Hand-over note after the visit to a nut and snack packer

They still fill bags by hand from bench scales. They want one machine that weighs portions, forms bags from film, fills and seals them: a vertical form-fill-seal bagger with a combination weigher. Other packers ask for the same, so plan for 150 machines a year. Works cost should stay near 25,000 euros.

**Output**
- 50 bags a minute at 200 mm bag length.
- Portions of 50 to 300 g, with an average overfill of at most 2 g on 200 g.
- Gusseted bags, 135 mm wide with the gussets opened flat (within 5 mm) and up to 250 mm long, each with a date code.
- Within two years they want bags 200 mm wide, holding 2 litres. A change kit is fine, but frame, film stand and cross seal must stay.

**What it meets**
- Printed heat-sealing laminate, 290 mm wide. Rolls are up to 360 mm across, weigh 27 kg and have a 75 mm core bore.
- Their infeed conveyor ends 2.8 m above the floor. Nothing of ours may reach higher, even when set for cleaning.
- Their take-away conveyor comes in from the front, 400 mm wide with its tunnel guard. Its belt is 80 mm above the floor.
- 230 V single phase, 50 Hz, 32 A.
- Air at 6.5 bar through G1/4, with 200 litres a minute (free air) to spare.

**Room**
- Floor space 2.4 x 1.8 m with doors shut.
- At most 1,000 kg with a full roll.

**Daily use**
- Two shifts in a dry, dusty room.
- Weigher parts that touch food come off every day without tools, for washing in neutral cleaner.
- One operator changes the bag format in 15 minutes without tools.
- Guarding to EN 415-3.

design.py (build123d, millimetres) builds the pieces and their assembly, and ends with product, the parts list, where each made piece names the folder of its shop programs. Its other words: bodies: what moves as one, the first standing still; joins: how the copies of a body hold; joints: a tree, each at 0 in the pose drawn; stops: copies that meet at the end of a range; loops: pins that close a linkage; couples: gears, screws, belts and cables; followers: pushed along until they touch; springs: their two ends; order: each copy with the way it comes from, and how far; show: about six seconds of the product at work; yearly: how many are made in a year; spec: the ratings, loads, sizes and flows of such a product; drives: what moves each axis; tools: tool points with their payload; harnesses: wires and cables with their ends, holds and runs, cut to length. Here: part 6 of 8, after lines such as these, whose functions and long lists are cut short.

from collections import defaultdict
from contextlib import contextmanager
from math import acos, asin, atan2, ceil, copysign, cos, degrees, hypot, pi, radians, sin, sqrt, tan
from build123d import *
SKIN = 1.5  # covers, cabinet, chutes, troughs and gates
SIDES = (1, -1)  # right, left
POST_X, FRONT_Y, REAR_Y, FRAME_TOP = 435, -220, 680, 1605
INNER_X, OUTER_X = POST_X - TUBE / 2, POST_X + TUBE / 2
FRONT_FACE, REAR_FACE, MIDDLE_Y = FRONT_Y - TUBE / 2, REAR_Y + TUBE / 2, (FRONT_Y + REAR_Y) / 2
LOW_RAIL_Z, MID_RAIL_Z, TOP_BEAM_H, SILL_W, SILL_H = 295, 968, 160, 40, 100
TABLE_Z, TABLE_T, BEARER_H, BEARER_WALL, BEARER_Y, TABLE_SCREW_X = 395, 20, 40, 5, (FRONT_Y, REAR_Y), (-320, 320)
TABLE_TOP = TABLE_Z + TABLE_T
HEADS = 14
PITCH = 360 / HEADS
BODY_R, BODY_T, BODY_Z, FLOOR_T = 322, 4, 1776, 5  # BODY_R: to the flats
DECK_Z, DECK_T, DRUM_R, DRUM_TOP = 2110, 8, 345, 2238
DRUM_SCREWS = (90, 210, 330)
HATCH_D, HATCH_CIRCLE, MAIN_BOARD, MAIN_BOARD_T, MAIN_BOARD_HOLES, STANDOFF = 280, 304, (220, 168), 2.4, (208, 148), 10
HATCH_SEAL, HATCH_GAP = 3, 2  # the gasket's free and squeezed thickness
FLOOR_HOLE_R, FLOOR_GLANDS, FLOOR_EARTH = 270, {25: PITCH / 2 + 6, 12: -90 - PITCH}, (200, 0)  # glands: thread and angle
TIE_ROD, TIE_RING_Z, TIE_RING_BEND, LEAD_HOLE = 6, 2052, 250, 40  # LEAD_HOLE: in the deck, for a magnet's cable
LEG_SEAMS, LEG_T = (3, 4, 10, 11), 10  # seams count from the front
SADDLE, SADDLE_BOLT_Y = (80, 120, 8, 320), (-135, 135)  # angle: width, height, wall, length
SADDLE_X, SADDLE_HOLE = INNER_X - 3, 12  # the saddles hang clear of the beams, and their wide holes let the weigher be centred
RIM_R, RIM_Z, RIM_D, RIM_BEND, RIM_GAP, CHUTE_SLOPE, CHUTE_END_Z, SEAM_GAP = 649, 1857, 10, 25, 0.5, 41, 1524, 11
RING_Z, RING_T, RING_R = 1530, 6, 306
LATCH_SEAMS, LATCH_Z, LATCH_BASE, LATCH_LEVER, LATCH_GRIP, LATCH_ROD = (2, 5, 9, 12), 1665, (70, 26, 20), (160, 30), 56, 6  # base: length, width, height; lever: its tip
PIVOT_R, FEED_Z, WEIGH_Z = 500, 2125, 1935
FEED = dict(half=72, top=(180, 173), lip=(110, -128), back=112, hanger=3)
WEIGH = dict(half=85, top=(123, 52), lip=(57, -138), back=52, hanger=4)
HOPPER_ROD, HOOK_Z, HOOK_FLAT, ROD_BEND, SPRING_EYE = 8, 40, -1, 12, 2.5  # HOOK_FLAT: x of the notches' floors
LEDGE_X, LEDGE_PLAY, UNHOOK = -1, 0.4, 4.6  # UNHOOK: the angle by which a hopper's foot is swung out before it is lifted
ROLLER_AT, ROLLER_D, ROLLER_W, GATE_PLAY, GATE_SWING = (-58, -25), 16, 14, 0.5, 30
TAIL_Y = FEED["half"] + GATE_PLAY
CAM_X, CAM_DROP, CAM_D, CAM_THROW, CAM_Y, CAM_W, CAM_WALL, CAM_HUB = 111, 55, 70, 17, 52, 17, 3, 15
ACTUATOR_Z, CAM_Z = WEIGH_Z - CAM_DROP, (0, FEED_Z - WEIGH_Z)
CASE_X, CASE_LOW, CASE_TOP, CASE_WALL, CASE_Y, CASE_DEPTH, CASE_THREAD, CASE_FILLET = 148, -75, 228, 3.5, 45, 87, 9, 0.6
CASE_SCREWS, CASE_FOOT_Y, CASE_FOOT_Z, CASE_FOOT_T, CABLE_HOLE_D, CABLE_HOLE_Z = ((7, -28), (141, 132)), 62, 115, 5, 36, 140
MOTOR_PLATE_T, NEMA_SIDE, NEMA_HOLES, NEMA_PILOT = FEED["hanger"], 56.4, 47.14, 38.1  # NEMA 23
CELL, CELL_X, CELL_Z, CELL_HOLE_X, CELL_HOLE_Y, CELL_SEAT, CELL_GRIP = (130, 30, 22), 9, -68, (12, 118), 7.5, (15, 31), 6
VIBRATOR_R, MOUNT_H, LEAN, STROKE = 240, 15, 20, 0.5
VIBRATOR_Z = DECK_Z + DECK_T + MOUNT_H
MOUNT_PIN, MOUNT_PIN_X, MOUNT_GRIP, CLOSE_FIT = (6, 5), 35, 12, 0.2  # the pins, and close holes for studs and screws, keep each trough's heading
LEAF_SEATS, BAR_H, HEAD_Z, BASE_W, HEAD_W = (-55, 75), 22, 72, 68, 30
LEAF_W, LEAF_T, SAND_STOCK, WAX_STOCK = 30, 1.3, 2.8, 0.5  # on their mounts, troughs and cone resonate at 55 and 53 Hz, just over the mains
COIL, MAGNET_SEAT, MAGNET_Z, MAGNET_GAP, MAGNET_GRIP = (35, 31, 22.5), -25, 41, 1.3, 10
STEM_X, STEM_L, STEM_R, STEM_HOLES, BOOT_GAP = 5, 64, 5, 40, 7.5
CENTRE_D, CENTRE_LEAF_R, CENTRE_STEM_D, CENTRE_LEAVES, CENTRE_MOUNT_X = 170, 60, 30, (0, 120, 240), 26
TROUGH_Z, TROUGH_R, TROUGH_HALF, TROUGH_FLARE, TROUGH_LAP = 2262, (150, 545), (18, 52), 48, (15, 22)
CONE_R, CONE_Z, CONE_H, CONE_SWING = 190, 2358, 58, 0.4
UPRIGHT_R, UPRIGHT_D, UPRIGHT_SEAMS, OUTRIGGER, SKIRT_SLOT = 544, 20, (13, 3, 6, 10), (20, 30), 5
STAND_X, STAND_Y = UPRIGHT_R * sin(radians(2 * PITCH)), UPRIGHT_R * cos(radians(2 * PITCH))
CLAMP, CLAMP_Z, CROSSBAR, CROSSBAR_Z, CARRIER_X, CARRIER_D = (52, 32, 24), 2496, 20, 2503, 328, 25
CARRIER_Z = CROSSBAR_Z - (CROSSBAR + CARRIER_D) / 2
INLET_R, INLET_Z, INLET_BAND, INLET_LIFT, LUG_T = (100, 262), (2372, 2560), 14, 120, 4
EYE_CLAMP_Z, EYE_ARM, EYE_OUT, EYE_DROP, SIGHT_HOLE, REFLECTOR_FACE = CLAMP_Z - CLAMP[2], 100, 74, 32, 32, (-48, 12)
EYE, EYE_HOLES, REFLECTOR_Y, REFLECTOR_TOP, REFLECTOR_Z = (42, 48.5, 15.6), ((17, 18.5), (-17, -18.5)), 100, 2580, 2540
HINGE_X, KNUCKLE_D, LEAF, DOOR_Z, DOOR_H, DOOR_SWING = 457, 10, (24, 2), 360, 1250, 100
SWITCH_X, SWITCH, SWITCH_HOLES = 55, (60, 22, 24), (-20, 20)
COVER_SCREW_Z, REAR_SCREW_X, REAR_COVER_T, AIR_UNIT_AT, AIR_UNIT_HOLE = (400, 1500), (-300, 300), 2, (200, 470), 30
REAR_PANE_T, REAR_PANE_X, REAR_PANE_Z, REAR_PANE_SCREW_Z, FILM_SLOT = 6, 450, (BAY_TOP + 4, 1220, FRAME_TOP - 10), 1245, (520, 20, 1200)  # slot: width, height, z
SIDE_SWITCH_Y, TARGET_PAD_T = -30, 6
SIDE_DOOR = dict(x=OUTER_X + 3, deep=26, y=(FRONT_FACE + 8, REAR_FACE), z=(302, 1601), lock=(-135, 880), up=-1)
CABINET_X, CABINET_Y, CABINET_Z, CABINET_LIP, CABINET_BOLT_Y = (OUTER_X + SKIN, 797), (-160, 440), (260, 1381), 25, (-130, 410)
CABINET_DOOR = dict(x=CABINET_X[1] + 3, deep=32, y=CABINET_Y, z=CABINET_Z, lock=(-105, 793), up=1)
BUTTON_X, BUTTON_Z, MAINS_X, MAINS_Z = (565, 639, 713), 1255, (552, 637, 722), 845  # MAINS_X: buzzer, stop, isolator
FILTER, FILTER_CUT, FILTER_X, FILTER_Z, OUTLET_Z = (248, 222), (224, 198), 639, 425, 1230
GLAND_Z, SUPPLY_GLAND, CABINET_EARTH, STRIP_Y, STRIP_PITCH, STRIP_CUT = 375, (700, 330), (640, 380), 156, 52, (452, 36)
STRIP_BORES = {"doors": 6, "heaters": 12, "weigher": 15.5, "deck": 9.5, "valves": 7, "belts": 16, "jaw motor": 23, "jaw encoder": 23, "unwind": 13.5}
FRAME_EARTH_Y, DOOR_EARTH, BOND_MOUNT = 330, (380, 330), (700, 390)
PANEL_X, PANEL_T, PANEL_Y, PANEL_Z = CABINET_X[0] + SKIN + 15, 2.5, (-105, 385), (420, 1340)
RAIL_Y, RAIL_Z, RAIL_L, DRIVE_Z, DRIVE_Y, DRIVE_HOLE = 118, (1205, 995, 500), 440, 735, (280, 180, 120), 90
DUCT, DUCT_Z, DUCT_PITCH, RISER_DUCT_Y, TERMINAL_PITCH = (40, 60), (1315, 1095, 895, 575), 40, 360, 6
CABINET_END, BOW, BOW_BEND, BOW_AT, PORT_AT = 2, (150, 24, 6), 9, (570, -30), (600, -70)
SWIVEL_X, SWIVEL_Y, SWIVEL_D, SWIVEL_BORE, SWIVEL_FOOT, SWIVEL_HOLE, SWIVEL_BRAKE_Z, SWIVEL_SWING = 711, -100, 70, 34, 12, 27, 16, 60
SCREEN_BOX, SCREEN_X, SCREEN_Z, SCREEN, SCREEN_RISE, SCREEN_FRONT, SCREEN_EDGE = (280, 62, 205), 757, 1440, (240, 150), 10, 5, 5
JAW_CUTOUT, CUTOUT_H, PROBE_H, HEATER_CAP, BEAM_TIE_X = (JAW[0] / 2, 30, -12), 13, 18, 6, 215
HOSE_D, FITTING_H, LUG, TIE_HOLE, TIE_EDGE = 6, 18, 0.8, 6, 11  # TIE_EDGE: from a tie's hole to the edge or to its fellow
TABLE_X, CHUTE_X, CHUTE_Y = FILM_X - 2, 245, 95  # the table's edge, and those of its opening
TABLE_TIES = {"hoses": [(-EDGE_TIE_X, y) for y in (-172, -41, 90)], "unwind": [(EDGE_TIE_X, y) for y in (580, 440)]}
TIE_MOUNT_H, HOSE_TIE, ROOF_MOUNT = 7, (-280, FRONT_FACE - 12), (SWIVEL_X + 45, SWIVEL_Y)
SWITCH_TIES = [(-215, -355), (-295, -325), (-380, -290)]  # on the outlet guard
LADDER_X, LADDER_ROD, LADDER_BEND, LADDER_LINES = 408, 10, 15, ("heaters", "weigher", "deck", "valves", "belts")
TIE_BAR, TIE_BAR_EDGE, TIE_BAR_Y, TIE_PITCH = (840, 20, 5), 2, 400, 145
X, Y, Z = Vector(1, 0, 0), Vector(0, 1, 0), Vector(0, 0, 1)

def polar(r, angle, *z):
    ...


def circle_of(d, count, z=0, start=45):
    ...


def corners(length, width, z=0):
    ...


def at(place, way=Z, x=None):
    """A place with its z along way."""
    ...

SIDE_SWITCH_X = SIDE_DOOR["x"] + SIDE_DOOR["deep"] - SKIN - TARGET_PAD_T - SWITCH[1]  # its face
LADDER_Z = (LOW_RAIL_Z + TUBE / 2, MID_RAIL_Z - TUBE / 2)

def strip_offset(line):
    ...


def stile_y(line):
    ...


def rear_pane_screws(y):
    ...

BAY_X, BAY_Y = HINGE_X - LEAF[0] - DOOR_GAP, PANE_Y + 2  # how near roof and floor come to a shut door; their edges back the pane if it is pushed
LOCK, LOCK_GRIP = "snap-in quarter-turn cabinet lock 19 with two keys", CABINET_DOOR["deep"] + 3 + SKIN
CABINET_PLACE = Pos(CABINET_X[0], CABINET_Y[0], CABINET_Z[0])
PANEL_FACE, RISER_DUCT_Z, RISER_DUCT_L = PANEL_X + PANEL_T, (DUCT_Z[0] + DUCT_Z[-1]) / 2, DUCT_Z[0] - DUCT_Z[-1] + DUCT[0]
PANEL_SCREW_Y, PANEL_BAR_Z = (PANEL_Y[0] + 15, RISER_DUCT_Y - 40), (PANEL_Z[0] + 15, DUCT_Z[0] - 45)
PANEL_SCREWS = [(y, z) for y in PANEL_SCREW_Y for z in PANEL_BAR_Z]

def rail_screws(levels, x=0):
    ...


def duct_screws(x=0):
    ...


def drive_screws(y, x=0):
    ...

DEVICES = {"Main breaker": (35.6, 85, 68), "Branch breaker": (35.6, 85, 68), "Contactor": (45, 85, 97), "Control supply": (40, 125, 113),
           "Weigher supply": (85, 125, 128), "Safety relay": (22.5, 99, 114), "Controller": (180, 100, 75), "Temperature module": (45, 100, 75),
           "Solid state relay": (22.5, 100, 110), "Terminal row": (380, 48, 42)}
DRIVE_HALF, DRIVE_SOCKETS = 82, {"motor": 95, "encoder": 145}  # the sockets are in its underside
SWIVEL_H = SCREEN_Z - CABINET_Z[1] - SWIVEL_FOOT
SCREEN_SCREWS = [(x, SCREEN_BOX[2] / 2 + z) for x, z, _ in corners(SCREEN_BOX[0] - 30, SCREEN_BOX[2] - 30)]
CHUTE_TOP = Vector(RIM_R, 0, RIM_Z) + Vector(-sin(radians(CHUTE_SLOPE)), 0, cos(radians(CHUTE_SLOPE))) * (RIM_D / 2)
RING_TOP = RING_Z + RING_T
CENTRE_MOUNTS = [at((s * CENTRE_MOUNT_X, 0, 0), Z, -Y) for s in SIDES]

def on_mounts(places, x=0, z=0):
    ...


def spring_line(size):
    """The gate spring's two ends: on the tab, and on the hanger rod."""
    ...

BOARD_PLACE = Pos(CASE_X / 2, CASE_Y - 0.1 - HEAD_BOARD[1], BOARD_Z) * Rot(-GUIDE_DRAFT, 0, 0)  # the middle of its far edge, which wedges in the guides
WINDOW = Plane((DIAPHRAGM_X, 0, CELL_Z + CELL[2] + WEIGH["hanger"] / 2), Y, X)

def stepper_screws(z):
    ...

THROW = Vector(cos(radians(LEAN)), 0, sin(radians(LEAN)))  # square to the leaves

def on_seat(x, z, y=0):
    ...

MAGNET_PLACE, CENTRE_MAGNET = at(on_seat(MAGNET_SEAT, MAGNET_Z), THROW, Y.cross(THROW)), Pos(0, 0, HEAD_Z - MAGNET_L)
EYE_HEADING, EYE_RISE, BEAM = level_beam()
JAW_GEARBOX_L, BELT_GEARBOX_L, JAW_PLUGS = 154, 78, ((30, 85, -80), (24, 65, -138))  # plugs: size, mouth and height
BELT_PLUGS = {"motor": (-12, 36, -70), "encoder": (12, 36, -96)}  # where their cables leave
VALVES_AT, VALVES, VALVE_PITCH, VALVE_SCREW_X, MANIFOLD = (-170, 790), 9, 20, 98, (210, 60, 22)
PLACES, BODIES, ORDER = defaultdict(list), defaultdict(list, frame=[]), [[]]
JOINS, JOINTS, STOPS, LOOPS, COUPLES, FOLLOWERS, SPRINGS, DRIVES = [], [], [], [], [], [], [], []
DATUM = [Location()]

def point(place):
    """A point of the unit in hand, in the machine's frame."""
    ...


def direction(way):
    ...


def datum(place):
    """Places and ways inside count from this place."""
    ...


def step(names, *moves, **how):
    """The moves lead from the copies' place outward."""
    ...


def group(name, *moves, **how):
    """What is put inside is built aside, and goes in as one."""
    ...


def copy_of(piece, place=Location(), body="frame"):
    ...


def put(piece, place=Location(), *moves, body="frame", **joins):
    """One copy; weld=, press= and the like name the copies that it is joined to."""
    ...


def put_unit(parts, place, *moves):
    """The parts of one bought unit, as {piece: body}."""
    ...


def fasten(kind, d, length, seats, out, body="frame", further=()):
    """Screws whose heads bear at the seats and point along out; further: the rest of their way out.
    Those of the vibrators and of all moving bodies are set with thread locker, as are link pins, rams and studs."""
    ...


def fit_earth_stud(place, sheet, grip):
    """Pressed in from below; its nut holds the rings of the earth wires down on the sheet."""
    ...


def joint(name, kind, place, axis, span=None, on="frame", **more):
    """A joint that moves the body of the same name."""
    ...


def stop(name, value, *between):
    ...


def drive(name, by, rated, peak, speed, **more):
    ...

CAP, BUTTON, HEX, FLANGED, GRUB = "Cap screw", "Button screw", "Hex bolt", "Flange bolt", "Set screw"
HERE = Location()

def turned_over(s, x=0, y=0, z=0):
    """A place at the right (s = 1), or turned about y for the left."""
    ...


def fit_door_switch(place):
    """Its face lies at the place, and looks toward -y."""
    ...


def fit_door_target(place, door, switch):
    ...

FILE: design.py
def hang_pan_door(piece, size, post, *keys, catch=None):
    """catch: the place of its interlock's switch, if it has one."""
    switch = None if catch is None else fit_door_switch(catch)
    body, lock, s = piece.lower(), f"{piece.lower()} lock", size["up"]
    face, middle = s * (size["x"] + size["deep"]), sum(size["z"]) / 2
    place, keyhole = turned_over(s, size["x"] - 1.5, size["y"][1] + KNUCKLE_D / 2, middle), at((face, *size["lock"]), X * s, Y)
    with group(body, Y * 25, X * s * 60):
        door = put(piece, at((face, sum(size["y"]) / 2, middle), X * s, Y), body=body)
        if switch:
            put("Target pad", catch * Pos(0, -SWITCH[1], 0), X * 40, body=body, weld=door)
            fit_door_target(catch, body, switch)
        else:
            put("Earth tab", at((face - s * SKIN, *DOOR_EARTH), X * -s, Z), X * -s * 40, body=body, weld=door)
        with datum(keyhole):
            barrel = put_unit({"Lock barrel": body, "Lock plug": lock} | dict.fromkeys(keys, lock), HERE, Z * 60)
            JOINS.append([barrel[0], door, "snap"])
            put("Lock tongue", Pos(0, 0, -LOCK_GRIP - 3), Z * -20, body=lock)
            fasten(BUTTON, 5, 10, [(0, 0, -LOCK_GRIP - 3)], -Z, lock)
    leaves = put_unit({"Flat hinge fixed leaf": "frame", "Flat hinge door leaf": body}, place, Y * 5, X * s * 100)
    JOINS.extend([[leaves[0], post, "weld"], [leaves[1], door, "weld"]])
    joint(body, "hinge", place.position, Z * s, (0, DOOR_SWING), after={lock: 90}, holds_by="hand")
    joint(lock, "hinge", keyhole.position, X * s, (0, 90), on=body)


def close_drive_bay():
    """The side door with its interlock, and the fixed pane at the rear."""
    hang_pan_door("Side door", SIDE_DOOR, "Rear post-2", catch=at((-SIDE_SWITCH_X, SIDE_SWITCH_Y, LADDER_Z[0] + SWITCH[2] / 2), Z, -Y))
    put("Rear pane", Pos(0, REAR_FACE, 0), Y * 10, Z * 650)
    fasten(BUTTON, 5, 12, rear_pane_screws(REAR_FACE + REAR_PANE_T), Y)


def fit_switchgear():
    put("Mounting plate", Pos(PANEL_X, 0, 0))
    for piece, levels in (("Din rail", RAIL_Z), ("Wiring duct", DUCT_Z)):
        for z in levels:
            put(piece, at((PANEL_FACE, RAIL_Y, z), X, Y), X * 30)
    put("Riser duct", at((PANEL_FACE, RISER_DUCT_Y, RISER_DUCT_Z), X, Z), X * 30)
    fasten(BUTTON, 5, 8, rail_screws(RAIL_Z, PANEL_FACE + 1) + duct_screws(PANEL_FACE + 2), X)
    for piece, y in zip(("Jaw drive", "Belt drive", "Belt drive"), DRIVE_Y):
        put(piece, at((PANEL_FACE, y, DRIVE_Z), X, Y), X * 100)
    fasten(BUTTON, 5, 10, [p for y in DRIVE_Y for p in drive_screws(y, PANEL_FACE + 4)], X)
    rows = (("Main breaker", "Branch breaker", "Branch breaker", "Contactor", "Contactor", "Control supply", "Weigher supply"),
            ("Safety relay", "Controller", "Temperature module", *["Solid state relay"] * 4), ("Terminal row",))
    for number, (z, row) in enumerate(zip(RAIL_Z, rows), 1):
        y = RAIL_Y - RAIL_L / 2 + 40
        for piece in row:
            put(piece, at((PANEL_FACE + 7.5, y + DEVICES[piece][0] / 2, z), X, Y), X * 150, snap=f"Din rail-{number}")
            y += DEVICES[piece][0] + 8


def build_cabinet():
    top, near = CABINET_Z[1], CABINET_Y[0]
    put("Right cover", Pos(OUTER_X, 0, 0), X * 30)
    fasten(BUTTON, 5, 10, [(OUTER_X + SKIN, y, z) for y in (FRONT_Y, REAR_Y) for z in COVER_SCREW_Z], X)
    with group("cabinet", X * 100):
        shell = put("Cabinet shell", CABINET_PLACE)
        for z in PANEL_BAR_Z:
            put("Panel bar", Pos(PANEL_X, 0, z), X * 400, weld=shell)
        floor = put("Cabinet floor", CABINET_PLACE, Z * -20, weld=shell)
        fit_earth_stud((*CABINET_EARTH, CABINET_Z[0]), floor, CABINET_END + 3 * LUG)
        roof = put("Cabinet roof", Pos(CABINET_X[0], near, top - CABINET_END), Z * 20, weld=shell)
        spigot = put("Swivel spigot", Pos(SWIVEL_X, SWIVEL_Y, top), Z * 20, weld=roof)
        put("Roof bow", Pos(*BOW_AT, top), Z * 20, weld=roof)
        put("Tie mount", at((*ROOF_MOUNT, top - CABINET_END), -Z, X), Z * -20, X * 150, glue=roof)
        put("Tie mount", at((BOND_MOUNT[0], CABINET_Y[1] - SKIN, BOND_MOUNT[1]), -Y, X), Y * -60, X * 150, glue=shell)
        put("Service socket", Pos(*PORT_AT, top), Z * 40, snap=roof)
        with group("switchgear", X * 400):
            fit_switchgear()
        fasten(HEX, 8, 12, [(PANEL_FACE, y, z) for y, z in PANEL_SCREWS], X)
        put("Filter fan", at((FILTER_X, near, FILTER_Z), -Y, X), Y * -100, snap=shell)
        put("Entry strip", at((CABINET_X[0], STRIP_Y, GLAND_Z), -X, Y), X * -20, snap=shell)
        put("Cable entry", at((SUPPLY_GLAND[0], CABINET_Y[1], SUPPLY_GLAND[1]), Y), Y * 20, snap=shell)
        behind = (Pos(0, 0, -SKIN), Z * -30, X * 350)
        for x, piece in zip(BUTTON_X, ("Start button", "Stop button", "Jog button")):
            with datum(at((x, near, BUTTON_Z), -Y, X)):
                bezel = put("Button bezel", HERE, Z * 20)
                put(piece, HERE, Z * 40)
                put("Contact block", *behind)
                put("Legend plate", HERE, Z * 10, glue=bezel)
        with datum(at((MAINS_X[0], near, MAINS_Z), -Y, X)):
            put("Buzzer", HERE, Z * 40)
            put("Contact block", *behind)
        with datum(at((MAINS_X[1], near, MAINS_Z), -Y, X)):
            put("Stop disc", HERE, Z * 20)
            put("Emergency stop", HERE, Z * 40)
            put("Contact block", *behind)
        with datum(at((MAINS_X[2], near, MAINS_Z), -Y, X)):
            put_unit({"Isolator plate": "frame", "Isolator knob": "isolator"}, HERE, Z * 40)
            put("Isolator body", *behind)
            joint("isolator", "hinge", (0, 0, 0), -Z, (0, 90))
    for s, y in zip(SIDES, CABINET_BOLT_Y):
        fasten(HEX, 8, 12, [(CABINET_X[0] + SKIN, y, z) for z in (LOW_RAIL_Z, MID_RAIL_Z)], X, further=[Vector(400, s * 12, 0)])
    fasten(FLANGED, 6, 12, [(CABINET_X[0] + SKIN + 2 * LUG, FRAME_EARTH_Y, LOW_RAIL_Z)], X, further=[X * 400])
    hang_pan_door("Cabinet door", CABINET_DOOR, shell, "Cabinet keys")
    seal = copy_of("Door seal", PLACES["Cabinet door"][0], "cabinet door")
    step([seal], in_place="wound")
    JOINS.append([seal, "Cabinet door-1", "glue"])
    put("Outlet filter", at((FILTER_X, CABINET_Y[1], OUTLET_Z), Y, -X), Y * 50, snap=shell)
    with datum(Pos(SCREEN_X, SWIVEL_Y, SCREEN_Z)), group("screen", Z * 60):
        deep = SCREEN_BOX[1]
        housing = put("Screen housing", body="screen")
        put("Swivel post", Pos(SWIVEL_X - SCREEN_X, 0, -SWIVEL_H), Z * -20, body="screen")
        fasten(BUTTON, 6, 16, [(SWIVEL_X - SCREEN_X + s * SWIVEL_HOLE, 0, 8) for s in SIDES], Z, "screen")
        panel = put_unit({"Touch panel": "screen", "Touch glass": "screen"}, at((0, -deep / 2, SCREEN_BOX[2] / 2 + SCREEN_RISE), -Y, X), Y * -60)
        JOINS.extend([[panel[0], housing, "snap"], [*panel, "glue"]])
        put("Screen back", Pos(0, deep / 2, 0), Y * 20, body="screen")
        fasten(BUTTON, 4, 8, [(x, deep / 2 + SKIN, z) for x, z in SCREEN_SCREWS], Y, "screen")
    brake = fasten(GRUB, 6, 12, [(SWIVEL_X, SWIVEL_Y - 34.5, top + SWIVEL_FOOT + SWIVEL_BRAKE_Z)], -Y, "screen")
    joint("screen", "hinge", (SWIVEL_X, SWIVEL_Y, top + SWIVEL_FOOT), Z, (-SWIVEL_SWING, SWIVEL_SWING), holds_by=[brake[0], spigot])


# ---- The weigher

def head_place(k):
    """Heads count from the right of the front seam."""
    return Rot(0, 0, PITCH * (k + 0.5) - 90)


def seam_place(k):
    return Rot(0, 0, PITCH * k - 90)


def weld_weigher_body():
    floor = put("Body floor", Pos(0, 0, BODY_Z - FLOOR_T))
    fit_earth_stud((*FLOOR_EARTH, BODY_Z - FLOOR_T), floor, FLOOR_T + 2 * LUG)
    halves = [put("Body half", Pos(0, 0, BODY_Z) * Rot(0, 0, angle), Z * 400, weld=floor) for angle in (0, 180)]
    put("Tie ring", Pos(0, 0, TIE_RING_Z), Z * 200, weld=halves)
    deck = put("Vibrator deck", Pos(0, 0, DECK_Z), Z * 50, weld=halves)
    for k in UPRIGHT_SEAMS:
        with datum(seam_place(k)):
            put("Outrigger", Pos(UPRIGHT_R, 0, DECK_Z), X * 50, weld=deck)
    legs = [put("Weigher leg", seam_place(k) * Pos(0, 0, RING_TOP), Z * -400, weld=floor) for k in LEG_SEAMS]
    ring = put("Chute ring", Pos(0, 0, RING_Z), Z * -80, weld=legs)
    ribs = [put("Chute rib", seam_place(k) * Pos(0, 0, RING_TOP), Vector(polar(400, PITCH * k - 90)), weld=ring) for k in range(HEADS) if k not in LEG_SEAMS]
    put("Chute rim", Pos(0, 0, RIM_Z), Z * 300, weld=legs + ribs)
    for s, pair in zip(SIDES, (legs[:2], legs[2:])):
        put("Weigher saddle", at((s * SADDLE_X, 0, FRAME_TOP), Z, X * s), X * s * 320, weld=pair)


def fit_discharge_funnel():
    """The latches are shut on its rim, and then tacked to their ribs."""
    funnel, ribs = put("Discharge funnel", Pos(0, 0, RING_Z), Z * -80), [k for k in range(HEADS) if k not in LEG_SEAMS]
    for k in LATCH_SEAMS:
        with datum(seam_place(k)):
            put("Funnel latch", Pos(0, 0, RING_TOP), Vector(300, 0, -300), weld=f"Chute rib-{ribs.index(k) + 1}", clamp=funnel)


def fit_leaf(x, y, s, body):
    """A leaf on the seats that lean back from x, on their outer (s = 1) or inner side."""
    out, ends = THROW * s, [on_seat(x, z + BAR_H / 2, y) for z in (0, HEAD_Z)]
    leaf = put("Leaf spring", at((ends[0] + ends[1]) / 2, out, Y), out * 120)
    SPRINGS.append({"copy": leaf, "from": ["frame", point(ends[0])], "to": [body, point(ends[1])]})
    fasten(FLANGED, 8, 12, [ends[0] + out * LEAF_T], out)
    return leaf, ends[1] + out * LEAF_T, out


def fit_mounts(base, places):
    put(base)
    for place in places:
        put("Vibrator mount", place * Pos(0, 0, -MOUNT_H), Z * -30)
    fasten(CAP, 8, 20, on_mounts(places, z=MOUNT_GRIP), Z)


def fit_magnet(head, place, body, *moves):
    """The armature is tacked to the head with a shim in the gap."""
    with datum(place):
        magnet = put_unit({"Vibrator magnet": "frame", "Vibrator armature": body}, HERE, Z * 30)
        fasten(CAP, 6, 20, [(0, 0, -MAGNET_GRIP)], -Z)
    put(head, HERE, *moves, body=body, weld=magnet[1])
    return magnet


def build_vibrator(k):
    body = f"trough {k + 1}"
    with datum(head_place(k) * Pos(VIBRATOR_R, 0, VIBRATOR_Z)):
        with group(f"vibrator {k + 1}", Z * 180):
            fit_mounts("Vibrator base", [HERE])
            magnet = fit_magnet("Vibrator head", MAGNET_PLACE, body, Y * 60)
            leaves = [fit_leaf(x, 0, -s, body) for s, x in zip(SIDES, LEAF_SEATS)]
            for _, bolt, out in leaves:
                fasten(FLANGED, 8, 12, [bolt], out, body)
        put("Mount nut", at((0, 0, -MOUNT_H - DECK_T), -Z), Vector(0, 0, -40), X * -VIBRATOR_R, Z * -700)
        joint(body, "slide", on_seat(0, HEAD_Z), THROW, (-STROKE, STROKE))
        drive(body, magnet, 60, 120, 160)


def build_centre_vibrator():
    with datum(Pos(0, 0, VIBRATOR_Z)):
        with group("centre vibrator", Z * 180):
            fit_mounts("Centre base", CENTRE_MOUNTS)
            magnet = fit_magnet("Centre head", CENTRE_MAGNET, "cone", Z * 60)
            for angle in CENTRE_LEAVES:
                with datum(Rot(0, 0, angle)):
                    _, bolt, out = fit_leaf(0, -CENTRE_LEAF_R, 1, "cone")
                    fasten(FLANGED, 8, 12, [bolt], out, "cone")
            put("Cone stem", Pos(0, 0, HEAD_Z + BAR_H), Z * 30, body="cone")
        for spot in on_mounts(CENTRE_MOUNTS, z=-MOUNT_H - DECK_T):
            put("Mount nut", at(spot, -Z), Z * -20)
        joint("cone", "hinge", (0, 0, HEAD_Z), Z, (-CONE_SWING, CONE_SWING))  # it also rises 0.15 as it turns
        drive("cone", magnet, 1.3, 2.6, 125)


def build_actuator(k):
    with datum(head_place(k) * Pos(BODY_R, 0, ACTUATOR_Z)):
        with group(f"actuator {k + 1}", X * 30, Vector(400, 0, 300)):
            housing = put("Actuator housing")
            put("Load cell", Pos(CELL_X, 0, CELL_Z), Y * 70)
            fasten(CAP, 6, 20, [(CELL_X + CELL_HOLE_X[0], s * CELL_HOLE_Y, CELL_Z - CELL_GRIP) for s in SIDES], -Z)
            put("Cell diaphragm", WINDOW.location, X * 20, glue=housing)
            put("Weigh hanger", Pos(PIVOT_R - BODY_R, 0, CAM_DROP), X * 50)
            fasten(CAP, 6, 16, [(CELL_X + CELL_HOLE_X[1], s * CELL_HOLE_Y, CELL_Z + CELL[2] + WEIGH["hanger"]) for s in SIDES], Z, further=[Y * 80])
            put("Head board", BOARD_PLACE, Y * 90)
            with group(f"gate motors {k + 1}", Y * 80):
                put("Motor plate")
                for kind, z in zip(("weigh", "feed"), CAM_Z):
                    body = f"{kind} cam {k + 1}"
                    motor = put_unit({"Gate motor case": "frame", "Gate motor shaft": body}, at((CAM_X, CASE_Y, z), Y, -Z), Y * -40)
                    fasten(CAP, 4, 10, [(x, CASE_Y - 5, high) for x, high in stepper_screws(z)], -Y)
                    put("Gate cam", at((CAM_X, CAM_Y, z), Y, -Z), Y * 30, body=body, glue=motor[1])
                    joint(body, "hinge", (CAM_X, CASE_Y, z), Y)
                    drive(body, motor, 0.8, 1.2, 1800)
            fasten(BUTTON, 5, 10, [(x, CASE_Y + MOTOR_PLATE_T, z) for x, z in CASE_SCREWS], Y)
        fasten(CAP, 5, 10, [(CASE_FOOT_T, -CASE_FOOT_Y, CASE_FOOT_Z), (MOTOR_PLATE_T, CASE_FOOT_Y, CASE_FOOT_Z)], X)


def hang_hopper(k, kind, size, z, hanger):
    body = f"{kind.lower()} gate {k + 1}"
    way_out = Z * 14, Vector(30, 0, 24) if size is WEIGH else Vector(38, 0, 8), Vector(300, 0, 260)
    with datum(head_place(k) * Pos(PIVOT_R, 0, z)), group(f"{kind.lower()} hopper {k + 1}", *way_out, turn={"at": point(Z * HOOK_Z), "axis": direction(-Y), "angle": UNHOOK}):
        shell = put(f"{kind} hopper")
        put(f"{kind} hopper back", HERE, X * -60, weld=shell)
        with group(body, Vector(-120, 0, -120)):
            flap = put(f"{kind} gate", body=body)
            roller = put("Gate roller", at((ROLLER_AT[0], TAIL_Y, ROLLER_AT[1]), Y), Y * -20, body=body, press=flap)
        put(f"{kind} hanger rod", HERE, Y * -220, weld=shell, rests=f"{hanger}-{k + 1}")
        tab, rod = spring_line(size)
        spring = put("Gate spring", at(rod, tab - rod), Y * 30)
        SPRINGS.append({"copy": spring, "from": ["frame", point(rod)], "to": [body, point(tab)]})
        joint(body, "hinge", (0, 0, 0), Y, (0, GATE_SWING))
        stop(body, 0, flap, shell)
        FOLLOWERS.append({"joint": body, "between": [roller, BODIES[f"{kind.lower()} cam {k + 1}"][-1]], "toward": -1})


def fit_level_sensor():
    """Its clamp is pushed up against the stand's, so that the beam keeps to the sight holes at each height of the funnel."""
    with datum(Pos(polar(UPRIGHT_R, PITCH * UPRIGHT_SEAMS[0] - 90, EYE_CLAMP_Z)) * Rot(0, 0, EYE_HEADING)):
        with group("level sensor", Z * 300):
            clamp = put("Stand clamp", Rot(0, 0, 180))
            put("Sensor arm", Pos(CLAMP[0] / 2, 0, 0), X * 20, weld=clamp)
            with datum(at((CLAMP[0] / 2 + EYE_OUT, -LUG_T / 2, -EYE_DROP), -Y, X) * Rot(0, 0, EYE_RISE)):
                put("Photo sensor", HERE, Z * 30)
                fasten(CAP, 4, 20, [(u, v, EYE[2]) for u, v in EYE_HOLES], Z)
        put("Star knob", at((-UPRIGHT_D / 2 - 30, 0, 0), -X), X * -40)


def build_inlet():
    for k in UPRIGHT_SEAMS:
        put("Upright", seam_place(k) * Pos(UPRIGHT_R, 0, DECK_Z), Z * 300)
    fit_level_sensor()
    body, lug_z = "inlet funnel", CARRIER_Z + CARRIER_D / 2
    with datum(Rot(0, 0, PITCH)):
        with group("inlet funnel", Z * 320):
            funnel = put("Inlet funnel", Pos(0, 0, INLET_Z[0]), body=body)
            for s in SIDES:
                put("Funnel lug", at((s * CARRIER_X, 0, lug_z), Z, X * s), X * s * 100, body=body, weld=funnel)
                put("Funnel carrier", at((s * CARRIER_X, 0, CARRIER_Z), Y, Z), X * s * 60, body=body)
                fasten(HEX, 6, 12, [(s * CARRIER_X, 0, lug_z + LUG_T)], Z, body)
            for y in (-STAND_Y, STAND_Y):
                bar = put("Stand crossbar", Pos(0, y, CROSSBAR_Z), Z * 100, body=body)
                for s in SIDES:
                    put("Stand clamp", at((s * STAND_X, y, CLAMP_Z), Z, X * s), X * s * 40, body=body, weld=bar)
                fasten(HEX, 6, 30, [(s * CARRIER_X, y, CROSSBAR_Z + CROSSBAR / 2) for s in SIDES], Z, body)
            put("Reflector post", Pos(CARRIER_X, REFLECTOR_Y, lug_z), Z * 20, body=body, weld="Funnel carrier-1")
            with datum(Pos(CARRIER_X, REFLECTOR_Y, REFLECTOR_Z) * Rot(0, 0, EYE_HEADING - PITCH)):
                put("Level reflector", HERE, Z * 60, body=body)
                fasten(GRUB, 5, 6, [(0, -11, 0)], -Y, body)
        knobs = [put("Star knob", at((s * (STAND_X + UPRIGHT_D / 2 + 30), y, CLAMP_Z), X * s), X * s * 40, body=body) for y in (-STAND_Y, STAND_Y) for s in (-1, 1)]
        joint(body, "slide", (-STAND_X, -STAND_Y, CLAMP_Z), Z, (0, INLET_LIFT), comes_out=True, holds_by=[knobs[0], "Upright-1"])


def build_weigher():
    with group("weigher body", Z * 300):
        weld_weigher_body()
        build_centre_vibrator()
        for k in range(HEADS):
            build_vibrator(k)
        for k in range(HEADS):
            build_actuator(k)
        for piece, angle in zip(("Supply gland", "Sensor gland"), FLOOR_GLANDS.values()):
            put(piece, at(polar(FLOOR_HOLE_R, angle, BODY_Z - FLOOR_T), -Z), Z * -20)
        hatch_z = BODY_Z - FLOOR_T - HATCH_GAP - SKIN
        with group("main board", Z * -320):
            hatch = put("Body hatch", Pos(0, 0, hatch_z))
            for spot in corners(*MAIN_BOARD_HOLES, hatch_z):
                put("Board standoff", Pos(spot), Z * -20, press=hatch)
            put("Hatch gasket", Pos(0, 0, hatch_z + SKIN), Z * 20, glue=hatch)
            put("Main board", Pos(0, 0, hatch_z + STANDOFF), Z * 20)
            fasten(BUTTON, 3, 8, corners(*MAIN_BOARD_HOLES, hatch_z + STANDOFF + MAIN_BOARD_T), Z)
        fasten(BUTTON, 5, 10, circle_of(HATCH_CIRCLE, 4, hatch_z), -Z)
        fit_discharge_funnel()
    fasten(FLANGED, 8, 16, [(s * POST_X, y, FRAME_TOP + SADDLE[2]) for s in SIDES for y in SADDLE_BOLT_Y], Z)
    drum = put("Vibrator drum", Pos(0, 0, DECK_Z), Z * 280)
    for angle in DRUM_SCREWS:
        fasten(BUTTON, 5, 10, [polar(DRUM_R, angle, DECK_Z + DECK_T / 2)], Vector(polar(1, angle)))
    put("Cone boot", Pos(0, 0, DRUM_TOP), Z * 140, snap=drum)
    for k in range(HEADS):
        with datum(head_place(k)):
            put("Stem boot", Pos(VIBRATOR_R + STEM_X, 0, DRUM_TOP), Z * 140, snap=drum)
            put("Chute panel", Pos(CHUTE_TOP) * Rot(0, -CHUTE_SLOPE, 0), Z * 30, Vector(450, 0, 390), rests=["Chute rim-1", "Chute ring-1"])
    for k in range(HEADS):
        with datum(head_place(k) * Pos(VIBRATOR_R + STEM_X, 0, TROUGH_Z)):
            put("Trough", HERE, Z * 2, X * 45, Z * 120, body=f"trough {k + 1}")
            fasten(HEX, 8, 12, [(-STEM_HOLES / 2, 0, SKIN)], Z, f"trough {k + 1}")
    for k in range(HEADS):
        hang_hopper(k, "Weigh", WEIGH, WEIGH_Z, "Weigh hanger")
        hang_hopper(k, "Feed", FEED, FEED_Z, "Motor plate")
    put("Dispersion cone", Pos(0, 0, CONE_Z), Z * 80, body="cone")
    fasten(HEX, 8, 12, [(0, 0, CONE_Z + SKIN)], Z, "cone")
    build_inlet()


# ---- Wiring and air lines. Each call adds to the harness that was begun last.

def harness(name, **more):
    HARNESSES.append({"name": name, "ends": {}, "holds": {}, "runs": [], "wires": [], "cables": [], **more})


def datum_of(copy):
    piece, number = copy.rsplit("-", 1)
    return datum(DATUM[-1].inverse() * PLACES[piece][int(number) - 1])


def end(name, copy, by, place, out, row=None, **more):
    """A plug, terminal or fitting, in the coordinates of its piece."""
    with datum_of(copy):
        HARNESSES[-1]["ends"][name] = {"on": copy, "by": by, "at": point(place), "out": direction(out), **({"row": direction(row)} if row else {}), **more}
        SPOTS[name] = Vector(point(place))
    return name


def loose_end(name, by, place, **more):
    HARNESSES[-1]["ends"][name], SPOTS[name] = {"by": by, "at": point(place), **more}, Vector(point(place))
    return name


def socket(name, board, ref, **more):
    HARNESSES[-1]["ends"][name] = {"board": board, "ref": ref, **more}
    return name


def hold(name, place, along, **how):
    """tie= or by= names the copy that holds the bundle; without them it is a loose breakout."""
    HARNESSES[-1]["holds"][name] = {"at": point(place), "along": direction(along.normalized()), **how}
    SPOTS[name] = Vector(point(place))
    return name


def run(first, *stages, slack=0, **more):
    """Ends and holds in turn, and between them the free length and the points that the fitter leads it through.
    Where no length stands, it is that of the straight way through the points, and the slack."""
    via, length, points = [first], None, []
    for stage in stages:
        if isinstance(stage, str):
            if length is None:
                way = [SPOTS[first], *map(Vector, points), SPOTS[stage]]
                length = round(sum((b - a).length for a, b in zip(way, way[1:])) + slack)
            via += [length, *points, stage]
            first, length, points = stage, None, []
        elif isinstance(stage, int):
            length = stage
        else:
            points.append(point(stage))
    HARNESSES[-1]["runs"].append({"via": via, **more})


def conductor(net, first, second, size, amps):
    HARNESSES[-1]["wires"].append([net, first, second, size, amps])


def cable(kind, d, first, second, nets="", amps=0.1, pins=(1, 1)):
    """Its cores take the pins in turn from those given; the first two carry the load."""
    colours = iter("brown blue black white grey pink violet red green yellow orange".split())
    cores = [[net, str(pins[0] + k), str(pins[1] + k), "green-yellow" if net == "PE" else next(colours), amps if k < 2 or net == "W" else 0.1] for k, net in enumerate(nets.split())]
    HARNESSES[-1]["cables"].append({"kind": kind, "d": d, "from": first, "to": second, **({"cores": cores} if cores else {})})


HARNESSES, SPOTS = [], {}
VALVE_NETS = " ".join(f"VALVE{k + 1}" for k in range(VALVES))
FIELD = {  # the terminals of each line on the row, where like nets are bridged
    "doors": "+24V 0V DOOR1 DOOR2",
    "heaters": " ".join(f"HOT{k} N5 PE PROBE{k}+ PROBE{k}-" for k in (1, 2, 3)),
    "weigher": "L5 N5 PE +24V_W GND LINK_A LINK_B",
    "deck": "L5 N5 PE CODE +24V 0V MARK",
    "valves": VALVE_NETS + " SAFE3 0V",
    "unwind": "HOT4 N4 PE SAFE3 0V PULSE4 DIR4 +24V 0V LOW +24V 0V HIGH HALT1 STOP1 HALT2 STOP2"}
LAID_AFTER = dict.fromkeys(LADDER_LINES, "@left door") | {"weigher": "Supply gland-1"}  # the ladder is dressed before the right cover goes on
TERMINALS = {  # the nets along each device's upper and lower edge
    "Main breaker-1": ("", "L1 N1"),
    "Branch breaker-1": ("L2 N2", "L1 N1"),
    "Branch breaker-2": ("L3 N3", "L1 N1"),
    "Contactor-1": ("L2 N2 L3 N3 +24V SAFE1", "L2K N2K L3K N3K MIRROR1 0V"),
    "Contactor-2": ("L4 N4 L5 N5 MIRROR2 SAFE2", "L2K N2K L3K N3K MIRROR1 0V"),
    "Control supply-1": ("L3 N3 PE", "+24V 0V"),
    "Weigher supply-1": ("L5 N5 PE", "+24V_W GND"),
    "Safety relay-1": ("+24V 0V RESET SAFE1", "STOP1 STOP2 SAFE2 SAFE3"),
    "Controller-1": ("+24V 0V SAFE1 START STOP JOG MARK LOW HIGH READY1 READY2 READY3 SCREEN_A SCREEN_B LINK_A LINK_B",
                     f"BUZZER CODE SAFE3 {VALVE_NETS} PULSE1 DIR1 PULSE2 DIR2 PULSE3 DIR3 PULSE4 DIR4 FIRE4"),
    "Temperature module-1": ("+24V 0V LINK_A LINK_B FIRE1 FIRE2 FIRE3", "PROBE1+ PROBE1- PROBE2+ PROBE2- PROBE3+ PROBE3-"),
    **{f"Solid state relay-{k}": (f"FIRE{k} 0V", f"{live} HOT{k}") for k, live in enumerate(("L5", "L5", "L5", "L4"), 1)},
    **{unit: (f"L4 N4 PE SAFE1 SAFE2 0V PULSE{k} DIR{k} READY{k}", "") for k, unit in enumerate(("Jaw drive-1", "Belt drive-1", "Belt drive-2"), 1)},
    "Terminal row-1": (" ".join(FIELD.values()), "")}
FRONT_WALL = (  # the nets of its devices, and the duct that each row is led into
    (0, {"Contact block-1": "+24V START MIRROR2 RESET", "Contact block-2": "+24V STOP", "Contact block-3": "+24V JOG"}),
    (2, {"Contact block-4": "BUZZER 0V", "Contact block-5": "DOOR1 HALT1 DOOR2 HALT2"}))
GAUGES = {  # size and amps; other nets are signals
    "L1": ("6 mm2 black", 24), "N1": ("6 mm2 blue", 24), "L2 L3 L2K L3K L4 L5": ("2.5 mm2 black", 11), "N2 N3 N2K N3K N4 N5": ("2.5 mm2 blue", 11),
    "PE": ("2.5 mm2 green-yellow", 0), "HOT1 HOT2 HOT3 HOT4": ("1.5 mm2 brown", 2.2), "+24V_W": ("2.5 mm2 red", 10), "GND": ("2.5 mm2 white", 10),
    "+24V SAFE3": ("0.75 mm2 red", 3), "0V": ("0.75 mm2 white", 3), "PROBE1+ PROBE2+ PROBE3+": ("0.25 mm2 green", 0), "PROBE1- PROBE2- PROBE3-": ("0.25 mm2 white", 0)}
DUCT_X = PANEL_FACE + DUCT[1] / 2


def terminals_of(copy, s):
    """The nets along a device's upper (s = 1) or lower edge, each with its place on the piece."""
    nets, piece = TERMINALS[copy][s < 0].split(), copy.rsplit("-", 1)[0]
    wide, high, deep = DEVICES.get(piece, (40, 2 * DRIVE_HALF, 90))
    pitch = wide / 2 if "breaker" in piece else min(TERMINAL_PITCH, wide / (len(nets) + 0.5))
    return [(net, Vector(pitch * (k - (len(nets) - 1) / 2), s * high / 2, 0.7 * deep - 8)) for k, net in enumerate(nets)]


def terminal_end(name, copy, s, pins, **more):
    """Ferrules in some terminals of one edge; pins: {name: place}."""
    with datum_of(copy):
        places = {pin: point(place) for pin, place in pins.items()}
    return end(name, copy, "ferrule", sum(pins.values(), Vector()) / len(pins), Y * s, X, pins=places, **more)


def wire_panel():
    """Each wire goes through the nearest slot into a duct; the riser joins the ducts.
    A net is looped from terminal to terminal, but each unit's earth has a wire and a terminal of its own."""
    harness("Panel", after="@screen")
    nets, slots, earths, lane = defaultdict(dict), defaultdict(set), [], RAIL_Y - (RAIL_L - DUCT_PITCH) / 2

    def breakout(duct, y):
        y = RAIL_Y + DUCT_PITCH * round((y - RAIL_Y) / DUCT_PITCH)
        slots[duct].add(y)
        return hold(f"duct {duct + 1} at {y}", (DUCT_X, y, DUCT_Z[duct]), Y)

    def loose_device(copy, pins, *how, **more):
        for pin, net in enumerate(pins.split(), 1):
            nets[net][copy] = f"{copy}.{pin}"
        return end(copy, copy, *how, **more)

    for copy in TERMINALS:
        for s in SIDES:
            groups = defaultdict(dict)
            for net, place in terminals_of(copy, s):
                if copy not in nets[net]:
                    with datum_of(copy):
                        _, y, z = point(place)
                    slot = breakout(min(range(len(DUCT_Z)), key=lambda k: abs(DUCT_Z[k] - z)), y)
                    if (copy, net) == ("Terminal row-1", "PE"):
                        net += str(len(earths) + 1)
                        earths.append(f"{copy} by {slot}.{net}")
                    else:
                        nets[net][copy] = f"{copy} by {slot}.{net}"
                    groups[slot][net] = place
            for slot, pins in groups.items():
                run(terminal_end(f"{copy} by {slot}", copy, s, pins), SPOTS[slot] + (10, 0, -s * (DUCT[0] / 2 + 3)), slot, dressed=True)
    for duct, devices in FRONT_WALL:
        onward = [(DUCT_X, lane, DUCT_Z[duct]), breakout(duct, min(slots[duct]))]
        for copy, pins in devices.items():
            x, _, z = SPOTS[loose_device(copy, pins, "ferrule", (0, 0, -48), -Z, X, pitch=7)]
            corner = (x, lane, DUCT_Z[duct]) if copy == "Contact block-5" else hold(f"by {copy}", (x, lane, DUCT_Z[duct]), X)
            run(copy, (x, lane, z), corner, *onward, dressed=True)
            onward = [corner]
    screen = loose_device("Touch panel-1", "+24V 0V SCREEN_A SCREEN_B", "pluggable 3.81 4", (SWIVEL_X - SCREEN_X, 8.2 - SCREEN[1] / 2, -SCREEN_BOX[1] / 2), -Y, X)
    run(screen, 160, (SWIVEL_X, SWIVEL_Y, CABINET_Z[1] - 10), mount_tie("roof", 1, 7),
        130, (SWIVEL_X + 68, lane, CABINET_Z[1] - 35), "by Contact block-3", cover="sleeve")
    fan = loose_device("Filter fan-1", "L3 N3", "ferrule", (-54.8, 54.8, -80), -Z, X, pitch=5)
    run(fan, *[(SPOTS[fan].X, lane + DUCT_PITCH, z) for z in (SPOTS[fan].Z, DUCT_Z[3])], breakout(3, min(slots[3])), slack=-10, dressed=True)
    risers = [Vector(DUCT_X, RISER_DUCT_Y, DUCT_Z[0]), *[hold(f"riser at {z}", (DUCT_X, RISER_DUCT_Y, z), Z) for z in DUCT_Z[1:]]]
    for duct, riser in enumerate(risers):
        chain = [breakout(duct, y) for y in sorted(slots[duct])]
        run(*chain, **{"in": f"Wiring duct-{duct + 1}"})
        run(chain[-1], *([riser] if duct else risers[:2]), dressed=True)
    run(*risers[1:], **{"in": "Riser duct-1"})
    end("earth", "Earth stud-2", "ring M6", (0, 0, CABINET_END + LUG), -X, Z)
    wall = CABINET_Y[1] - SKIN - 2.5
    run("earth", (DUCT_X, wall, CABINET_Z[0] + 10), hold("wall", (DUCT_X, wall, GLAND_Z), Z, by="tape", on="Cabinet shell-1"), (DUCT_X, wall, RAIL_Z[2] - 40),
        (DUCT_X, RISER_DUCT_Y, RAIL_Z[2] + 20), risers[3], dressed=True)
    conductor("PE", "earth.1", earths.pop(), "6 mm2 green-yellow", 0)
    for unit, terminal in zip(nets.pop("PE").values(), earths, strict=True):
        conductor("PE", unit, terminal, *GAUGES["PE"])
    for net, pins in nets.items():
        size, pins = next((size for names, size in GAUGES.items() if net in names.split()), ("0.5 mm2 violet", 0.1)), list(pins.values())
        for first, second in zip(pins, pins[1:]):
            conductor(net, first, second, *size)
    harness("Service lead", after="@screen")
    run(end("socket", "Service socket-1", "RJ45", (0, 0, -28), -Z, X), 400, (630, -30, 1250), end("controller", "Controller-1", "RJ45", (-70, 0, DEVICES["Controller"][2]), Z, X))
    cable("Cat6", 5.5, "socket", "controller")


def wire_mains():
    """The supply goes straight to the isolator, and its earth to the stud."""
    x, floor, wall, behind = SUPPLY_GLAND[0], CABINET_Z[0] + CABINET_END + 9.5, CABINET_Y[0] + SKIN + 9.5, CABINET_Y[0] + 150
    corner = CABINET_X[1] - 20
    harness("Mains inlet", after="@screen")
    with datum(Pos(x, CABINET_Y[1], SUPPLY_GLAND[1])):
        run(loose_end("supply", "open", (0, 60, 0), out=direction(-Y)), hold("gland", (0, 5, 0), Y, by="Cable entry-1"), loose_end("jacket", "strip", (0, -50, 0), along=direction(Y)))
    cable("3x6 cable", 12, "supply", "jacket", "L N PE", 24)
    run("jacket", 220, end("earth", "Earth stud-2", "ring M6", (0, 0, CABINET_END), -Y, Z))
    run("jacket", (x, 340, SUPPLY_GLAND[1]), (corner, 240, floor), hold("floor", (corner, 20, floor), Y, by="tape", on="Cabinet floor-1"), (corner, wall, floor),
        *[hold(f"wall at {z}", (corner, wall, z), Z, by="tape", on="Cabinet shell-1") for z in (450, 660)], 340, (corner, wall, 740), (corner, behind, 740), (MAINS_X[2], behind, MAINS_Z - 22),
        end("isolator", "Isolator body-1", "ferrule", (0, -22, -62), -Z, X, pitch=26), slack=-5, cover="yellow conduit 13", dressed=True)
    conductor("PE", "jacket.3", "earth.1", "6 mm2 green-yellow", 0)
    for pin, net in enumerate("LN", 1):
        conductor(net, f"jacket.{pin}", f"isolator.{pin}", *GAUGES[net + "1"])
    harness("Mains link", after="@screen")
    wide, high, deep = DEVICES["Main breaker"]
    breaker = end("breaker", "Main breaker-1", "ferrule", (0, high / 2, 0.7 * deep - 8), Y, X, pitch=wide / 2)
    run(end("isolator", "Isolator body-1", "ferrule", (0, 22, -62), -Z, X, pitch=26), 350, *[(MAINS_X[2], behind, MAINS_Z + z) for z in (22, 65)], (x, wall, 970),
        hold("wall", (x, wall, 1050), Z, by="tape", on="Cabinet shell-1"), 400, (x, wall, 1110), SPOTS[breaker] + (60, 0, -50), *[SPOTS[breaker] + (u, 0, 40) for u in (60, 0)], breaker, cover="spiral", dressed=True)
    for pin, net in enumerate("LN", 1):
        conductor(net + "0", f"isolator.{pin}", f"breaker.{pin}", *GAUGES[net + "1"])


def wire_bonds():
    """From the earth stud to a screw of its own in the frame, and on to the cabinet's door. The row's earth terminals bond rail and mounting plate."""
    harness("Bonds", after="@screen")
    screw, wall = "Flange bolt M6x12-1", CABINET_Y[1] - SKIN - 2.5
    run(end("stud", "Earth stud-2", "ring M6", (0, 0, CABINET_END + 2 * LUG), (-X - Y).normalized(), Z), 190, end("frame", screw, "ring M6", (0, 0, -2 * LUG), -Y, Z))
    run(end("link", screw, "ring M6", (0, 0, -LUG), X, Z), 200, hold("wall", (600, wall, BOND_MOUNT[1]), X, by="tape", on="Cabinet shell-1"), 102,
        mount_tie("hinge", 2, 4.2), 255, end("door", "Earth tab-1", "spade 6.3", (0, 0, 11), Z, X))
    conductor("PE", "stud.1", "frame.1", "6 mm2 green-yellow", 0)
    conductor("PE", "link.1", "door.1", "4 mm2 green-yellow flex", 0)


def tie(name, copy, place, along):
    return hold(name, place, along, tie=copy)


def tie_places(first, last):
    """From first to last, evenly, and no further apart than TIE_PITCH."""
    count = ceil(abs(last - first) / TIE_PITCH)
    return [first, *[round(first + (last - first) * (k + 1) / count) for k in range(count)]]

def mount_tie(name, number, across):
    with datum_of(f"Tie mount-{number}"):
        return tie(name, f"Tie mount-{number}", (0, 0, TIE_MOUNT_H + across / 2), X)


def table_ties(line, z):
    """Each goes round the bridge between its hole and the table's edge."""
    return [tie(f"table at {y}", "Table-1", (copysign(TABLE_X - 4, x), y, z), Y) for x, y in TABLE_TIES[line]]


def entry(line):
    return hold("entry", (CABINET_X[0] + 1, STRIP_Y + strip_offset(line), GLAND_Z), X, by="Entry strip-1", after="@screen")


def to_terminals(line, length):
    """Begins the harness of a field line, from its grommet to its terminals."""
    harness(line.capitalize(), **({"after": LAID_AFTER[line]} if line in LAID_AFTER else {}))
    first = sum(len(FIELD[other].split()) for other in list(FIELD)[:list(FIELD).index(line)])
    places = terminals_of("Terminal row-1", 1)[first:first + len(FIELD[line].split())]
    run(entry(line), length, terminal_end("row", "Terminal row-1", -1, {str(k): Vector(x, -y, z) for k, (_, (x, y, z)) in enumerate(places, 1)}, after="@screen"))


def field_cable(kind, d, source, cores, amps=0.1):
    """It takes the next of the line's terminals."""
    first = sum(len(other["cores"]) for other in HARNESSES[-1]["cables"] if other["to"] == "row")
    cable(kind, d, source, "row", " ".join(FIELD[HARNESSES[-1]["name"].lower()].split()[first:first + cores]), amps, (1, first + 1))


def down_ladder(line, top, cover="ties"):
    """Ties the line to its stile from the height top to the grommet, and gives the first tie."""
    spot = Vector(LADDER_X, stile_y(line)) + polar((LADDER_ROD + STRIP_BORES[line]) / 2, -115)
    ties = [hold(f"ladder at {z}", spot + Z * z, Z, tie="Cable ladder-1", after="@left door") for z in tie_places(top, GLAND_Z + 95)]
    run(*ties, 140, "entry", slack=1, cover=cover)
    return ties[0]


def wire_jaw_motor():
    for (line, plug, kind, d, nets, amps, lengths, sag), (_, x, z) in zip((
            ("motor", "M23 4", "4x1.5 screened cable", 8.5, "U V W PE", 8.3, (390, 340), (230, 265, 232)),
            ("encoder", "M17 8", "8x0.25 screened cable", 7, "+5V 0V DATA+ DATA- CLOCK+ CLOCK- BATTERY+ BATTERY-", 0.2, (460, 345), (200, 295, 165))), JAW_PLUGS):
        harness("Jaw " + line)
        run(end("motor", "Jaw gear motor-1", plug, (0, -x, z - JAW_GEARBOX_L), -Y, X), lengths[0], sag, entry("jaw " + line), cover="conduit 17")
        run("entry", lengths[1], drive_socket("Jaw drive-1", line))
        cable(kind, d, "motor", "Jaw drive-1 " + line, nets, amps)


def drive_socket(copy, line):
    return end(f"{copy} {line}", copy, "pluggable 5.08 4" if line == "motor" else "D-sub 9", (0, -DRIVE_HALF, DRIVE_SOCKETS[line]), -Y, Z, keyed="label", after="@screen")


def wire_belt_motors():
    harness("Belt motors", after=LAID_AFTER["belts"])
    ties = [tie(f"bar at {x}", "Tie bar-1", (x, TIE_BAR_Y, LADDER_Z[1] - TIE_BAR[2] - r), X) for x, r in ((290, 8), (150, 6), (10, 6))]
    entry("belts")
    run(*ties[::-1], 365, (380, 222, 795), down_ladder("belts", 700), slack=1, cover="ties")
    run("entry", 180, hold("fork", (610, 170, 470), Z, after="@screen"))
    for number, bar in enumerate(ties[::2], 1):
        for (line, (x, y, z)), kind, d, nets, amps in zip(BELT_PLUGS.items(), ("4x0.5 screened robot cable", "6x0.14 screened robot cable"), (6.5, 6.5), ("U V W PE", "+5V 0V DATA+ DATA- CLOCK+ CLOCK-"), (2.6, 0.2)):
            motor = end(f"{line} {number}", f"Belt gear motor-{number}", "mould", (x, y, z - BELT_GEARBOX_L), -Z, X)
            run(motor, (305 if line == "motor" else 265) + 30 * (number == 1), bar)
            run("fork", drive_socket(f"Belt drive-{number}", line), slack=0 if line == "motor" else -25)
            cable(kind, d, motor, f"Belt drive-{number} {line}", nets, amps)


def wire_doors():
    """The three switches are in series; the spare length hangs in a loop by the left leg."""
    kind, z = "grey 4x0.34 cable", TABLE_Z - BEARER_H - 3

    def switch(number, s):
        return end(f"switch {number}", f"Door switch-{number}", "mould", (s * SWITCH[0] / 2, SWITCH[1] / 2, 0), X * s)

    def under_bearer(x):
        return hold(f"bearer at {x}", (x, FRONT_Y + 15, z), X, by="tape", on="Table bearer-1")

    def under_table(x, y):
        return hold(f"table at {y}", (x, y, TABLE_Z - 3), Y - X * 0.2, by="tape", on="Table-1")

    def on_rail(x, y, along):
        return hold("rail", (x, y, LADDER_Z[0] + 3), along, by="tape", on="Switch rail-1")

    harness("Door link")
    run(switch(1, -1), switch(2, 1))
    cable(kind, 6, "switch 1", "switch 2", "+24V 0V CHAIN1 CHAIN2")
    harness("Side link")
    ties = [tie(f"guard at {x}", "Outlet guard-1", (x, y, TABLE_TOP + SKIN + 3), X) for x, y in SWITCH_TIES]
    post = hold("post", (-POST_X, FRONT_FACE - 3, DOOR_Z - 20), Z, by="tape", on="Front post-2")
    run(switch(2, -1), *ties, 150, (15 - BAY_X, FRONT_FACE - 25, TABLE_TOP + 20), (-BAY_X - 10, FRONT_FACE - 18, TABLE_TOP), post,
        400, (-415, -275, 260), (-375, -262, 215), (-345, -225, 250), (-350, -190, z - 22), on_rail(-420, -130, Y - X), 85, switch(3, 1), slack=3)
    cable(kind, 6, "switch 2", "switch 3", "+24V 0V CHAIN3 CHAIN4")
    to_terminals("doors", 125)
    run(switch(3, -1), 85, on_rail(-415, 45, X), 130, under_table(-330, -20), 95, under_table(-312, -112), 145, (-292, -170, z - 2),
        *[under_bearer(x) for x in tie_places(-230, 300)], 255, "entry", slack=1)
    field_cable(kind, 6, "switch 3", 4)


def wire_heated_zone(k, heaters, fork, ways):
    """Live goes through the cut-out to the cartridges. ways: those of the leads to the fork."""
    cutout = end(f"cut-out {k}", f"Thermal cutout-{k}", "lead", (0, 0, CUTOUT_H), Z, X, pitch=4)
    probe = end(f"probe {k}", f"Thermocouple-{k}", "mould", (0, 0, PROBE_H), Z)
    for name, way in zip((cutout, probe, *[end(heater, heater, "lead", (0, 0, -HEATER_CAP), -Z, X, pitch=2.2) for heater in heaters]), ways):
        run(name, *way, fork, cover="sleeve")
    conductor(f"HOT{k}", f"row.{5 * k - 4}", cutout + ".1", "0.5 mm2 brown silicone", 2.2)
    for heater in heaters:
        conductor(f"CUT{k}", cutout + ".2", heater + ".1", "0.5 mm2 brown silicone", 2.2 / len(heaters))
        conductor("N5", f"row.{5 * k - 3}", heater + ".2", "0.5 mm2 blue silicone", 2.2 / len(heaters))
        conductor("PE", f"row.{5 * k - 2}", heater + ".3", "0.5 mm2 green-yellow silicone", 0)
    cable("2x0.22 silicone robot cable, type K", 3.2, probe, "row", f"PROBE{k}+ PROBE{k}-", 0, (1, 5 * k - 1))
